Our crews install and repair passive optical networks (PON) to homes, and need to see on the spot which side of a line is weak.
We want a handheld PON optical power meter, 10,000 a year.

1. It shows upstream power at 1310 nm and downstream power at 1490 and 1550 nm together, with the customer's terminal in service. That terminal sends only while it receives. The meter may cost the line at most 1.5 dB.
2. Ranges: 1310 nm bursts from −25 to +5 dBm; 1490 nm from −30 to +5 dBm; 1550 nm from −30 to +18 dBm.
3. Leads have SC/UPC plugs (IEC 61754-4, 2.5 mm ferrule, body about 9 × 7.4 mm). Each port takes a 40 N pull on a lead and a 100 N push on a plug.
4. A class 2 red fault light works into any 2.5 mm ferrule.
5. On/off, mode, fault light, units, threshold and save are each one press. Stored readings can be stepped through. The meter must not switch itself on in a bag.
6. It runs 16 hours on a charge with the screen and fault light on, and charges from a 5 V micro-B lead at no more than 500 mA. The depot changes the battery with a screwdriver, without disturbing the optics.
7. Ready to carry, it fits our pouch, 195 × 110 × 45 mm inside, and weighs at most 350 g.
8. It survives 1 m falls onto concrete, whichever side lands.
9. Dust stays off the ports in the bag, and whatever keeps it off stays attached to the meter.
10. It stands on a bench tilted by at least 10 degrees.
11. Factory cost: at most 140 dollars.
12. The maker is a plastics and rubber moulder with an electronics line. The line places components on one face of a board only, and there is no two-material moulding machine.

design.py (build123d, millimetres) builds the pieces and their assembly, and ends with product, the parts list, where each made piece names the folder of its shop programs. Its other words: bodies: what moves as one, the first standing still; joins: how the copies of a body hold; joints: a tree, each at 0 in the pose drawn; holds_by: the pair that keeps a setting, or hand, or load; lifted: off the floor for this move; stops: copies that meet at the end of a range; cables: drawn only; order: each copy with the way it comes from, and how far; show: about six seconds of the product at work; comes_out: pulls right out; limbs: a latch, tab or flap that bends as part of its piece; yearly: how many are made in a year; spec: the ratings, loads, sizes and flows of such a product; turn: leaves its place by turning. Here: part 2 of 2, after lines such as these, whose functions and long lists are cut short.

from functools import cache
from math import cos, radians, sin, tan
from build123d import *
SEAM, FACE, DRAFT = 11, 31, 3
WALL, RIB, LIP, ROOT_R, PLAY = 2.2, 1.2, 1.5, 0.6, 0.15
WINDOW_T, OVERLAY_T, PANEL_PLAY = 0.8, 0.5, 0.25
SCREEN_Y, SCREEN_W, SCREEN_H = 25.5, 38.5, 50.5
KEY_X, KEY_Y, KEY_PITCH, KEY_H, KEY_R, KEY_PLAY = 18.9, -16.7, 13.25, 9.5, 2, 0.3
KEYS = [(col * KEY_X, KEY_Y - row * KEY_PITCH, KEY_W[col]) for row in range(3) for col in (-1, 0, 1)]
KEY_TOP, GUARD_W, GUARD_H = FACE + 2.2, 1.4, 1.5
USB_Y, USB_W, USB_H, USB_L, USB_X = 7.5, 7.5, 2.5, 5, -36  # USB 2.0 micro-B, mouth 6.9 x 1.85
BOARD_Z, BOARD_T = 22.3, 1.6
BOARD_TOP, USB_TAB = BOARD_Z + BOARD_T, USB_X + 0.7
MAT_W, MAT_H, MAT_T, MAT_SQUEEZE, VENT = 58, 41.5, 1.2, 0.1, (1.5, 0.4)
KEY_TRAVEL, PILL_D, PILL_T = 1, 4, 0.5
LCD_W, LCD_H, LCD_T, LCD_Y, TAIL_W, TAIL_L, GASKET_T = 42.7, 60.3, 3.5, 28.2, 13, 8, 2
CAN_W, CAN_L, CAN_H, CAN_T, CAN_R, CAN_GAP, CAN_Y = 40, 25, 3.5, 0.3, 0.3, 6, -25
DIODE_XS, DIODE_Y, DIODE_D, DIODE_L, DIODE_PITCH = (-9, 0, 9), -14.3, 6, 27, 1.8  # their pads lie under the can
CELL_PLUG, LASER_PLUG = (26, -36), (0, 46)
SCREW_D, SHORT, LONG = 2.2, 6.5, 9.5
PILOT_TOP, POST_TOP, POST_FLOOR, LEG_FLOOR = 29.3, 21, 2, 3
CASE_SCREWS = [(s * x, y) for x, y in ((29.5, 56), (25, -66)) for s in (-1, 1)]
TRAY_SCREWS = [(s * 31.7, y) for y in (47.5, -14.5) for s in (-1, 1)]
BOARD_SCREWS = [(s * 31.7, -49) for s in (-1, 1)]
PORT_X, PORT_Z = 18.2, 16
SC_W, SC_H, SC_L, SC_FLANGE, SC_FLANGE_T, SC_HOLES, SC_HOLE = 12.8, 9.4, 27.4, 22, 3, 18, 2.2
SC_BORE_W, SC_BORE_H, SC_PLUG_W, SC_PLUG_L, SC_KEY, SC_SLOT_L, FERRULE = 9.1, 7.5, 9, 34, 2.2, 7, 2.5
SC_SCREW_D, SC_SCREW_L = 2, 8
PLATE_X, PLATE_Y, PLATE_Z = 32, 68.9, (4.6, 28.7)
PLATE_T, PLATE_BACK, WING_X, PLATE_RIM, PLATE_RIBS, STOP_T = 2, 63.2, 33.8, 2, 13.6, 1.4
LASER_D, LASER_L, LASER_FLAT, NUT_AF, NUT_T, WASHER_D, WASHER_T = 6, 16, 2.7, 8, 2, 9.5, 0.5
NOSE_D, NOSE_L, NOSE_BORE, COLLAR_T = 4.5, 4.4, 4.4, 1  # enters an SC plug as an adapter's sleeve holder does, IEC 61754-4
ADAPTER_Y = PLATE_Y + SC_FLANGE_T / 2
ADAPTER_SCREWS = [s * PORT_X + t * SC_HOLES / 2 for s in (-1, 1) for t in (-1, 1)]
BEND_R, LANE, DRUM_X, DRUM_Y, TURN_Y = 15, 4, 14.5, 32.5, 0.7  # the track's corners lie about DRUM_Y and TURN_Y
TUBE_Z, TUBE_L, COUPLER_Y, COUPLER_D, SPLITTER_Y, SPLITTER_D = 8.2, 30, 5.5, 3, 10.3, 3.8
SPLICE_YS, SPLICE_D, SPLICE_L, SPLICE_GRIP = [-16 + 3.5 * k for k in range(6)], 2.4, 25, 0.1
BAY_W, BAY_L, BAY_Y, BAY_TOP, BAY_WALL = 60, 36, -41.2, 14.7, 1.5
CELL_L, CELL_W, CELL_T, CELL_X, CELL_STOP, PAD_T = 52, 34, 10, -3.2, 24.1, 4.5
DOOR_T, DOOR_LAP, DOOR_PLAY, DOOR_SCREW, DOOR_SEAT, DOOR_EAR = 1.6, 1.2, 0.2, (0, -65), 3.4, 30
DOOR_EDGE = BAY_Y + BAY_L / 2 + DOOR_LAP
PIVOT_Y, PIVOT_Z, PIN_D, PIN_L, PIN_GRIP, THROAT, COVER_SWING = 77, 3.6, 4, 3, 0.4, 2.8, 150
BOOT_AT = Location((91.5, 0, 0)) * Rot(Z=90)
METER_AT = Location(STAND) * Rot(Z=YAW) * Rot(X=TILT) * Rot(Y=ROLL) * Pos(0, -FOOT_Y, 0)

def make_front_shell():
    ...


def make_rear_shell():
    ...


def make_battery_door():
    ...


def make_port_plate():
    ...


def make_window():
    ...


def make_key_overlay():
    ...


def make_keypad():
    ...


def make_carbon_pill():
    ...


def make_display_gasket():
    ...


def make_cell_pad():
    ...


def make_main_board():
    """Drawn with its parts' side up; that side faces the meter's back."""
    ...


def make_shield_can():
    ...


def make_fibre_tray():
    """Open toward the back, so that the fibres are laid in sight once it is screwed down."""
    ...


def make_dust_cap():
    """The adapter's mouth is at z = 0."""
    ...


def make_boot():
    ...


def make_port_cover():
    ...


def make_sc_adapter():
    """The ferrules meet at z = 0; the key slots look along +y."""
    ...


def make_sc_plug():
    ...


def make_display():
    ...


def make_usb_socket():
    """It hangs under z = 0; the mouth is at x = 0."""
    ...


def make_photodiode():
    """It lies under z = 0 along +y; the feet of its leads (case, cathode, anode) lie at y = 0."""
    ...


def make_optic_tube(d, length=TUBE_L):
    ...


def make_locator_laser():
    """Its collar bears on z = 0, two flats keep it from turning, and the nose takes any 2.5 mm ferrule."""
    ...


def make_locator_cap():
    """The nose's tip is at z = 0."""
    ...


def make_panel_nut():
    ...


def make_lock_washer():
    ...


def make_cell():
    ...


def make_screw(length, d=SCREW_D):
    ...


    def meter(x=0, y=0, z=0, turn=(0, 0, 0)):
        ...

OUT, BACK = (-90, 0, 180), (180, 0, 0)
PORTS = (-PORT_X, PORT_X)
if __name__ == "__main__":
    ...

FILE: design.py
    assembly = Compound(children=[
        BOOT_AT * make_boot(),  # Boot-1
        BOOT_AT * make_port_cover(),  # Port cover-1
        meter() * make_front_shell(),  # Front shell-1
        meter() * make_rear_shell(),  # Rear shell-1
        meter() * make_port_plate(),  # Port plate-1
        meter() * make_battery_door(),  # Battery door-1
        meter() * make_fibre_tray(),  # Fibre tray-1
        meter(z=FACE - WINDOW_T) * make_window(),  # Window-1
        meter(z=FACE - OVERLAY_T) * make_key_overlay(),  # Key overlay-1
        meter(z=BOARD_TOP) * make_keypad(),  # Keypad-1
        *[meter(x, y, BOARD_TOP + KEY_TRAVEL) * make_carbon_pill() for x, y, _ in KEYS],  # Carbon pill
        meter(0, SCREEN_Y, FACE - WALL - GASKET_T) * make_display_gasket(),  # Display gasket-1
        meter(0, LCD_Y, BOARD_TOP) * make_display(),  # Display-1
        meter(z=BOARD_TOP, turn=(0, 180, 0)) * make_main_board(),  # Main board-1
        meter(0, CAN_Y, BOARD_Z - CAN_H) * make_shield_can(),  # Shield can-1
        meter(USB_X, USB_Y, BOARD_Z) * make_usb_socket(),  # USB socket-1
        meter(DIODE_XS[0], DIODE_Y, BOARD_Z) * make_photodiode(),
        meter(DIODE_XS[1], DIODE_Y, BOARD_Z) * make_photodiode(),
        meter(DIODE_XS[2], DIODE_Y, BOARD_Z) * make_photodiode(),
        meter(0, COUPLER_Y, TUBE_Z) * make_optic_tube(COUPLER_D),  # Tap coupler-1
        meter(0, SPLITTER_Y, TUBE_Z) * make_optic_tube(SPLITTER_D),  # Wavelength splitter-1
        *[meter(0, y, TUBE_Z) * make_optic_tube(SPLICE_D, SPLICE_L) for y in SPLICE_YS],  # Splice sleeve
        *[meter(x, ADAPTER_Y, PORT_Z, OUT) * make_sc_adapter() for x in PORTS],  # SC adapter
        *[meter(x, ADAPTER_Y, PORT_Z, OUT) * make_sc_plug() for x in PORTS],  # SC plug
        *[meter(x, ADAPTER_Y + SC_L / 2, PORT_Z, OUT) * make_dust_cap() for x in PORTS],  # Dust cap
        meter(0, PLATE_Y, PORT_Z, OUT) * make_locator_laser(),  # Locator laser-1
        meter(0, PLATE_Y + NOSE_L, PORT_Z, OUT) * make_locator_cap(),  # Locator cap-1
        meter(0, PLATE_Y - PLATE_T - WASHER_T, PORT_Z, OUT) * make_lock_washer(),  # Lock washer-1
        meter(0, PLATE_Y - PLATE_T - WASHER_T - NUT_T, PORT_Z, OUT) * make_panel_nut(),  # Laser nut-1
        meter(0, BAY_Y, DOOR_T) * make_cell_pad(),  # Cell pad-1
        meter(CELL_X, BAY_Y, BAY_TOP - CELL_T) * make_cell(),  # Lithium cell-1
        *[meter(x, y, POST_TOP - POST_FLOOR, BACK) * make_screw(LONG) for x, y in CASE_SCREWS],  # Case screw
        *[meter(x, y, BOARD_Z - LEG_FLOOR, BACK) * make_screw(LONG) for x, y in TRAY_SCREWS],  # Tray screw
        *[meter(x, y, BOARD_Z, BACK) * make_screw(SHORT) for x, y in BOARD_SCREWS],  # Board screw
        *[meter(x, PLATE_Y + SC_FLANGE_T, PORT_Z, OUT) * make_screw(SC_SCREW_L, SC_SCREW_D) for x in ADAPTER_SCREWS],  # Adapter screw
        meter(*DOOR_SCREW, DOOR_SEAT - RIB, BACK) * make_screw(SHORT),  # Door screw-1
    ])


def spot(x, y, z, frame=METER_AT):
    return list((frame * Pos(x, y, z)).position)


def way(x, y, z, frame=METER_AT):
    return list(Vector(spot(x, y, z, frame)) - frame.position)


def copies(name, count):
    return [f"{name}-{k + 1}" for k in range(count)]


def put(names, direction, travel=40):
    return {"put": names if isinstance(names, list) else [names], "from": way(*direction), "travel": travel}


def cable(d, finish, *points):
    return {"d": d, "finish": finish, "through": [["frame", spot(*p), way(*heading)] for p, heading in points]}


def fibre(*points):
    return cable(0.9, "white plastic", *points)


def made(folder, material, finish, **more):
    return {"folder": folder, "material": material, "finish": finish, **more}


def bought(name, material, finish, grams, **more):
    return {"bought": name, "material": material, "finish": finish, "grams": grams, **more}


def jog(a, b, heading):
    """Two equal arcs from a to b, both on this heading."""
    chord = (Vector(b) - Vector(a)).normalized()
    return [(a, heading), (tuple((Vector(a) + Vector(b)) / 2), tuple(2 * chord.dot(Vector(heading)) * chord - Vector(heading))), (b, heading)]


def to_seat(s, lane, z, y, length):
    """From the lane on side s, in a quarter turn to that end of the tube or sleeve at y."""
    return [((s * lane, y + TURN_R, z), SOUTH), ((s * (lane - TURN_R), y, TUBE_Z), (-s, 0, 0)), ((s * length / 2, y, TUBE_Z), (-s, 0, 0))]


def from_port(s, y):
    boot, points = ADAPTER_Y - SC_PLUG_L, to_seat(s, LANES[0], TUBE_Z, y, SPLICE_L)
    return fibre(((s * PORT_X, boot, PORT_Z), SOUTH), *jog((s * PORT_X, boot - 2, PORT_Z), points[0][0], SOUTH), *points[1:])


def from_diode(x, s, y, z):
    """Down through the drum, out of its open side, and round to the sleeve at y."""
    lane, turn = LANES[1], BEND_R + 0.2
    top = DRUM_Y + lane - DRUM_X
    return fibre(*jog((x, DIODE_Y + DIODE_L, BOARD_Z - DIODE_D / 2), (x, top - turn, z), NORTH), ((x + s * turn, top, z), (s, 0, 0)),
                 *([((s * DRUM_X, top, z), (s, 0, 0))] if x else []), ((s * lane, DRUM_Y, z), SOUTH), *to_seat(s, lane, z, y, SPLICE_L))


def lap(k, east, west):
    """A turn round the drum, from the east end of one tube or sleeve (y, length) to the west end of another."""
    lane, z = LANES[k % 2], TUBE_Z - 0.9 * (k // 2)
    east, west = ([((s * DRUM_X, DRUM_Y + lane - DRUM_X, z), (s, 0, 0)), ((s * lane, DRUM_Y, z), SOUTH), *to_seat(s, lane, z, *seat)] for s, seat in ((1, east), (-1, west)))
    return fibre(*((point, tuple(-v for v in heading)) for point, heading in east[::-1]), *west)


NORTH, SOUTH, FRONT, REAR, EAST, WEST = (0, 1, 0), (0, -1, 0), (0, 0, 1), (0, 0, -1), (1, 0, 0), (-1, 0, 0)
LANES, TURN_R, TAIL_Z = (31.7, 32.7), 15.7, 9.6
COUPLER, SPLITTER, SPLICES = (COUPLER_Y, TUBE_L), (SPLITTER_Y, TUBE_L), [(y, SPLICE_L) for y in SPLICE_YS]
FIBRE = "0.9 mm bend-insensitive G.657.A2 fibre"
KEY_NAMES = ["power", "mode", "locator", "units", "up", "threshold", "save", "down", "enter"]
KEY_ARM, KEY_SWING = 38, 1.5
KEY_BOX = KEY_PLAY - 0.02
DIODES = [f"Photodiode {nm}-1" for nm in (1310, 1490, 1550)]
BLACK, SHELL = "#202023 plastic", "#38383c plastic"
LASER_THREAD = {"d": LASER_D, "pitch": 0.75}

product = {
    "name": "Handheld PON optical power meter",
    "yearly": 10000,
    "pieces": {
        "Boot": made("boot", "TPU", "#f0742c plastic"),
        "Port cover": made("port_cover", "ABS", "#2c2c2f plastic"),
        "Front shell": made("front_shell", "ABS", SHELL),
        "Rear shell": made("rear_shell", "ABS", SHELL),
        "Port plate": made("port_plate", "ABS", BLACK),
        "Battery door": made("battery_door", "ABS", SHELL),
        "Fibre tray": made("fibre_tray", "ABS", BLACK),
        "Window": made("window", "PC", "#101012 clear"),
        "Key overlay": made("key_overlay", "PC", "#bcc3cb plastic"),
        "Keypad": made("keypad", "silicone", "#bdbdc2 rubber"),
        "Carbon pill": made("carbon_pill", "silicone", "black rubber"),  # a carbon-filled, conductive grade
        "Display gasket": made("display_gasket", "foam", "black foam"),
        "Cell pad": made("cell_pad", "foam", "black foam"),
        "Main board": made("main_board", "FR4", "green"),
        "Shield can": made("shield_can", "steel DC01", "tin"),
        "Dust cap": made("dust_cap", "TPE", BLACK),
        "Display": bought("TFT display module 2.4 inch, 240 x 320, SPI, LED backlight, 3.3 V 0.15 W, solder tail, two locating pegs", "glass", "#15161c plastic", 14),
        "USB socket": bought("USB micro-B socket, board mount, 5 V 1.8 A", "stainless steel 304", "nickel", 0.3),
        **{f"Photodiode {nm}": bought(f"InGaAs photodiode with {nm} nm bandpass filter{more}, 0.9 A/W, case lead, tail of {FIBRE}", "stainless steel 304", "stainless steel", 2)
           for nm, more in ((1310, ""), (1490, ""), (1550, ", 10 dB attenuator"))},
        "Tap coupler": bought(f"fused fibre coupler 2 x 2, 90:10, 1260 to 1620 nm, tube 3 x 30, tails of {FIBRE}", "stainless steel 304", "stainless steel", 1),
        "Wavelength splitter": bought(f"thin-film fibre wavelength splitter 1490 / 1550 nm, tube 3.8 x 30, tails of {FIBRE}", "stainless steel 304", "stainless steel", 1.5),
        "Splice sleeve": bought("heat-shrink fusion splice protector 2.4 x 25 with steel rod", "LDPE", "clear", 0.2),
        "SC adapter": bought("SC/UPC simplex flanged adapter, zirconia sleeve, IEC 61754-4", "PBT-GF30", "#4f9cec plastic", 2.5),
        "SC plug": bought(f"SC/UPC pigtail plug, sprung 2.5 mm zirconia ferrule, short boot, tail of {FIBRE}", "PBT-GF30", "#4f9cec plastic", 2.5),
        "Locator laser": bought("fault locator laser module 650 nm, 1 mW class 2, with driver, 3 V 0.1 W, 2.5 mm ferrule outlet, two leads with plug", "brass", "nickel", 4,
                                threads=[{"male": True, **LASER_THREAD, "from": [0, 0, 0], "to": [0, 0, -LASER_L]}]),
        "Locator cap": bought("round push-on dust cap, bore 4.2, for a 2.5 mm ferrule outlet", "TPE", BLACK, 0.1),
        "Lock washer": bought("internal-tooth lock washer 6.2 x 9.5 x 0.5 for a panel bush", "spring steel", "zinc steel", 0.15),
        "Laser nut": bought("thin panel nut M6x0.75, hexagon 8, 2 thick, brass", "brass", "nickel", 0.5, threads=[{"male": False, **LASER_THREAD, "from": [0, 0, 0], "to": [0, 0, NUT_T]}]),
        "Lithium cell": bought("lithium pouch cell 103450, 3.7 V, 2 Ah, with protection board, 10k NTC thermistor and plug lead", "cell in aluminium foil", "aluminium", 35),
        **{name: {"bought": f"TAPPING {SCREW_D}x{LONG}"} for name in ("Case screw", "Tray screw")},
        "Adapter screw": {"bought": f"TAPPING {SC_SCREW_D}x{SC_SCREW_L}"},
        **{name: {"bought": f"TAPPING {SCREW_D}x{SHORT}"} for name in ("Board screw", "Door screw")},
    },

    "bodies": {"frame": ["Boot-1"], "cover": ["Port cover-1"], "ONT cap": ["Dust cap-1"], "OLT cap": ["Dust cap-2"], "locator cap": ["Locator cap-1"]},
    "joins": [
        *[[name, "Front shell-1", "glue"] for name in ("Window-1", "Key overlay-1", "Display gasket-1")],
        *[[pill, "Keypad-1", "overmould"] for pill in copies("Carbon pill", 9)],
        *[[name, "Main board-1", "solder"] for name in ("Display-1", "Shield can-1", "USB socket-1", *DIODES)],
        *[[name, "Main board-1", "glue"] for name in ("Display-1", *DIODES)],  # tape under the display
        *[[name, "Fibre tray-1", "glue"] for name in ("Tap coupler-1", "Wavelength splitter-1")],
        *[[name, "Fibre tray-1", "press"] for name in copies("Splice sleeve", 6)],
        *[["Port plate-1", name, "press"] for name in ("Front shell-1", "Rear shell-1")],  # on its crush ribs
        *[[f"SC plug-{k}", f"SC adapter-{k}", "snap"] for k in (1, 2)],
        ["Cell pad-1", "Battery door-1", "glue"],
    ],
    "joints": [
        {"name": "cover", "type": "hinge", "on": "frame", "moves": "cover", "at": spot(0, PIVOT_Y, PIVOT_Z, BOOT_AT), "axis": way(-1, 0, 0, BOOT_AT),
         "range": [0, COVER_SWING], "holds_by": ["Port cover-1", "Boot-1"], "lifted": True},
        *[{"name": f"{port} cap", "type": "slide", "on": "frame", "moves": f"{port} cap", "at": spot(s * PORT_X, ADAPTER_Y, PORT_Z), "axis": way(*NORTH),
           "range": [0, 20], "comes_out": True, "holds_by": [f"Dust cap-{k}", f"SC adapter-{k}"]} for k, s, port in ((1, -1, "ONT"), (2, 1, "OLT"))],
        {"name": "locator cap", "type": "slide", "on": "frame", "moves": "locator cap", "at": spot(0, PLATE_Y, PORT_Z), "axis": way(*NORTH),
         "range": [0, 20], "comes_out": True, "holds_by": ["Locator cap-1", "Locator laser-1"]},
    ],
    "stops": [{"joint": "cover", "at": at, "between": ["Port cover-1", "Boot-1"]} for at in (0, COVER_SWING)],
    "limbs": [{"name": f"{name} key", "of": "Keypad-1", "box": [[x - w / 2 + KEY_BOX, y - KEY_H / 2 + KEY_BOX, MAT_T + 0.05], [x + w / 2 - KEY_BOX, y + KEY_H / 2 - KEY_BOX, KEY_TOP - BOARD_TOP + 1]],
               "at": spot(x, y + KEY_ARM, BOARD_TOP + MAT_T), "axis": way(*EAST), "range": [0, KEY_SWING], "with": [f"Carbon pill-{k + 1}"]}
              for k, (name, (x, y, w)) in enumerate(zip(KEY_NAMES, KEYS))],
    # Each tail of coupler and splitter is drawn with one turn round the drum; the spare turns that lie on top of these are left out
    "cables": [
        from_port(-1, SPLICE_YS[0]), lap(0, SPLICES[0], COUPLER), lap(1, COUPLER, SPLICES[1]), from_port(1, SPLICE_YS[1]),  # the line, from ONT to OLT
        lap(2, COUPLER, SPLICES[2]), from_diode(DIODE_XS[0], 1, SPLICE_YS[2], TAIL_Z),  # upstream sample, 1310 nm
        lap(3, SPLICES[3], COUPLER), lap(4, SPLITTER, SPLICES[3]),  # downstream sample to the splitter
        lap(5, SPLITTER, SPLICES[4]), from_diode(DIODE_XS[1], 1, SPLICE_YS[4], TAIL_Z),  # reflected, 1490 nm
        lap(6, SPLICES[5], SPLITTER), from_diode(DIODE_XS[2], -1, SPLICE_YS[5], TAIL_Z),  # passed, 1550 nm
        # The cell's and the laser's leads end in plugs, which are left out
        *[cable(1.2, colour, ((CELL_X + CELL_L / 2, CELL_PLUG[1] + dy, 7), EAST), ((CELL_PLUG[0], CELL_PLUG[1] + dy, BOARD_Z), FRONT))
          for dy, colour in ((-2, "red plastic"), (0, "black plastic"), (2, "white plastic"))],
        *[cable(0.8, colour, ((dx, PLATE_Y - LASER_L, PORT_Z), SOUTH), ((dx, LASER_PLUG[1], BOARD_Z), FRONT)) for dx, colour in ((-0.5, "red plastic"), (0.5, "black plastic"))],
    ],
    "order": [
        {"group": "keys", "steps": [{"put": ["Keypad-1"]}, put(copies("Carbon pill", 9), REAR, 5)]},  # the pills lie in the keypad's mould
        {"group": "board", "steps": [{"put": ["Main board-1"]}, put(["USB socket-1", *DIODES], REAR, 15), put("Shield can-1", REAR, 15), put("Display-1", FRONT, 15)]},
        {"group": "ports", "steps": [{"put": ["Port plate-1"]}, put([*copies("SC adapter", 2), "Locator laser-1"], NORTH, 25), put(copies("Adapter screw", 4), NORTH, 25),
                                     put("Lock washer-1", SOUTH, 25), put("Laser nut-1", SOUTH, 25), put(copies("SC plug", 2), SOUTH, 25)]},
        {"group": "door", "steps": [{"put": ["Battery door-1"]}, put("Cell pad-1", FRONT, 10)]},
        {"group": "meter", "steps": [
            {"put": ["Front shell-1"]}, put("Window-1", FRONT, 10), put("Key overlay-1", FRONT, 10), put("Display gasket-1", REAR, 25), put("@keys", REAR, 30),
            {"put": ["@board"], "path": [way(0.7, 0, 0), way(0, 0, -30)]}, put(copies("Board screw", 2), REAR, 25),
            put("@ports", REAR), put("Fibre tray-1", REAR), put(copies("Tray screw", 4), REAR),  # the five tails are led through the tray as it is lowered
            put(["Tap coupler-1", "Wavelength splitter-1"], REAR, 15), put(copies("Splice sleeve", 6), REAR, 15),  # spliced beside the meter, then coiled in
            put("Rear shell-1", REAR), put(copies("Case screw", 4), REAR),
            put("Lithium cell-1", REAR, 25),
            {"put": ["@door"], "turn": {"at": spot(0, DOOR_EDGE - DOOR_PLAY, 0), "axis": way(*EAST), "angle": 15}, "path": [way(0, -2.9, -0.8), way(0, 0, -10)]},
            put("Door screw-1", REAR, 15), put([*copies("Dust cap", 2), "Locator cap-1"], NORTH, 20)]},
        {"put": ["Boot-1"]},
        {"put": ["Port cover-1"], "turn": {"at": spot(0, PIVOT_Y, PIVOT_Z, BOOT_AT), "axis": way(*WEST, BOOT_AT), "angle": 90}, "path": [way(0, 0, -15, BOOT_AT)]},
        {"put": ["@meter"], "from": [0, 0, 1], "travel": 60},
    ],
    "show": [
        {"move": {"cover": 90}, "seconds": 1.2},
        {"move": {"ONT cap": 20, "OLT cap": 20}, "seconds": 1},
        {"move": {"power key": KEY_SWING}, "seconds": 0.4},
        {"move": {"power key": 0}, "light": True, "seconds": 0.8},
        {"move": {"enter key": KEY_SWING}, "seconds": 0.4},
        {"move": {"enter key": 0}, "seconds": 0.6},
        {"move": {"ONT cap": 0, "OLT cap": 0, "cover": 0}, "seconds": 1.6},
    ],
    "spec": {
        "volts": 3.7, "watts": 0.37, "run_hours": 20, "grams": 300,  # from the cell, with the locator lit
        "mates": [["SC adapter-1", "SC adapter"], ["USB socket-1", "USB micro-B"]],
        "loads": [{"on": f"SC adapter-{k}", "newtons": newtons, "way": way(*heading), "at": spot(s * PORT_X, ADAPTER_Y + SC_L / 2, PORT_Z)}
                  for k, s, newtons, heading in ((1, -1, 40, NORTH), (2, 1, 100, SOUTH))],  # a lead pulled, a plug pushed home
    },
}
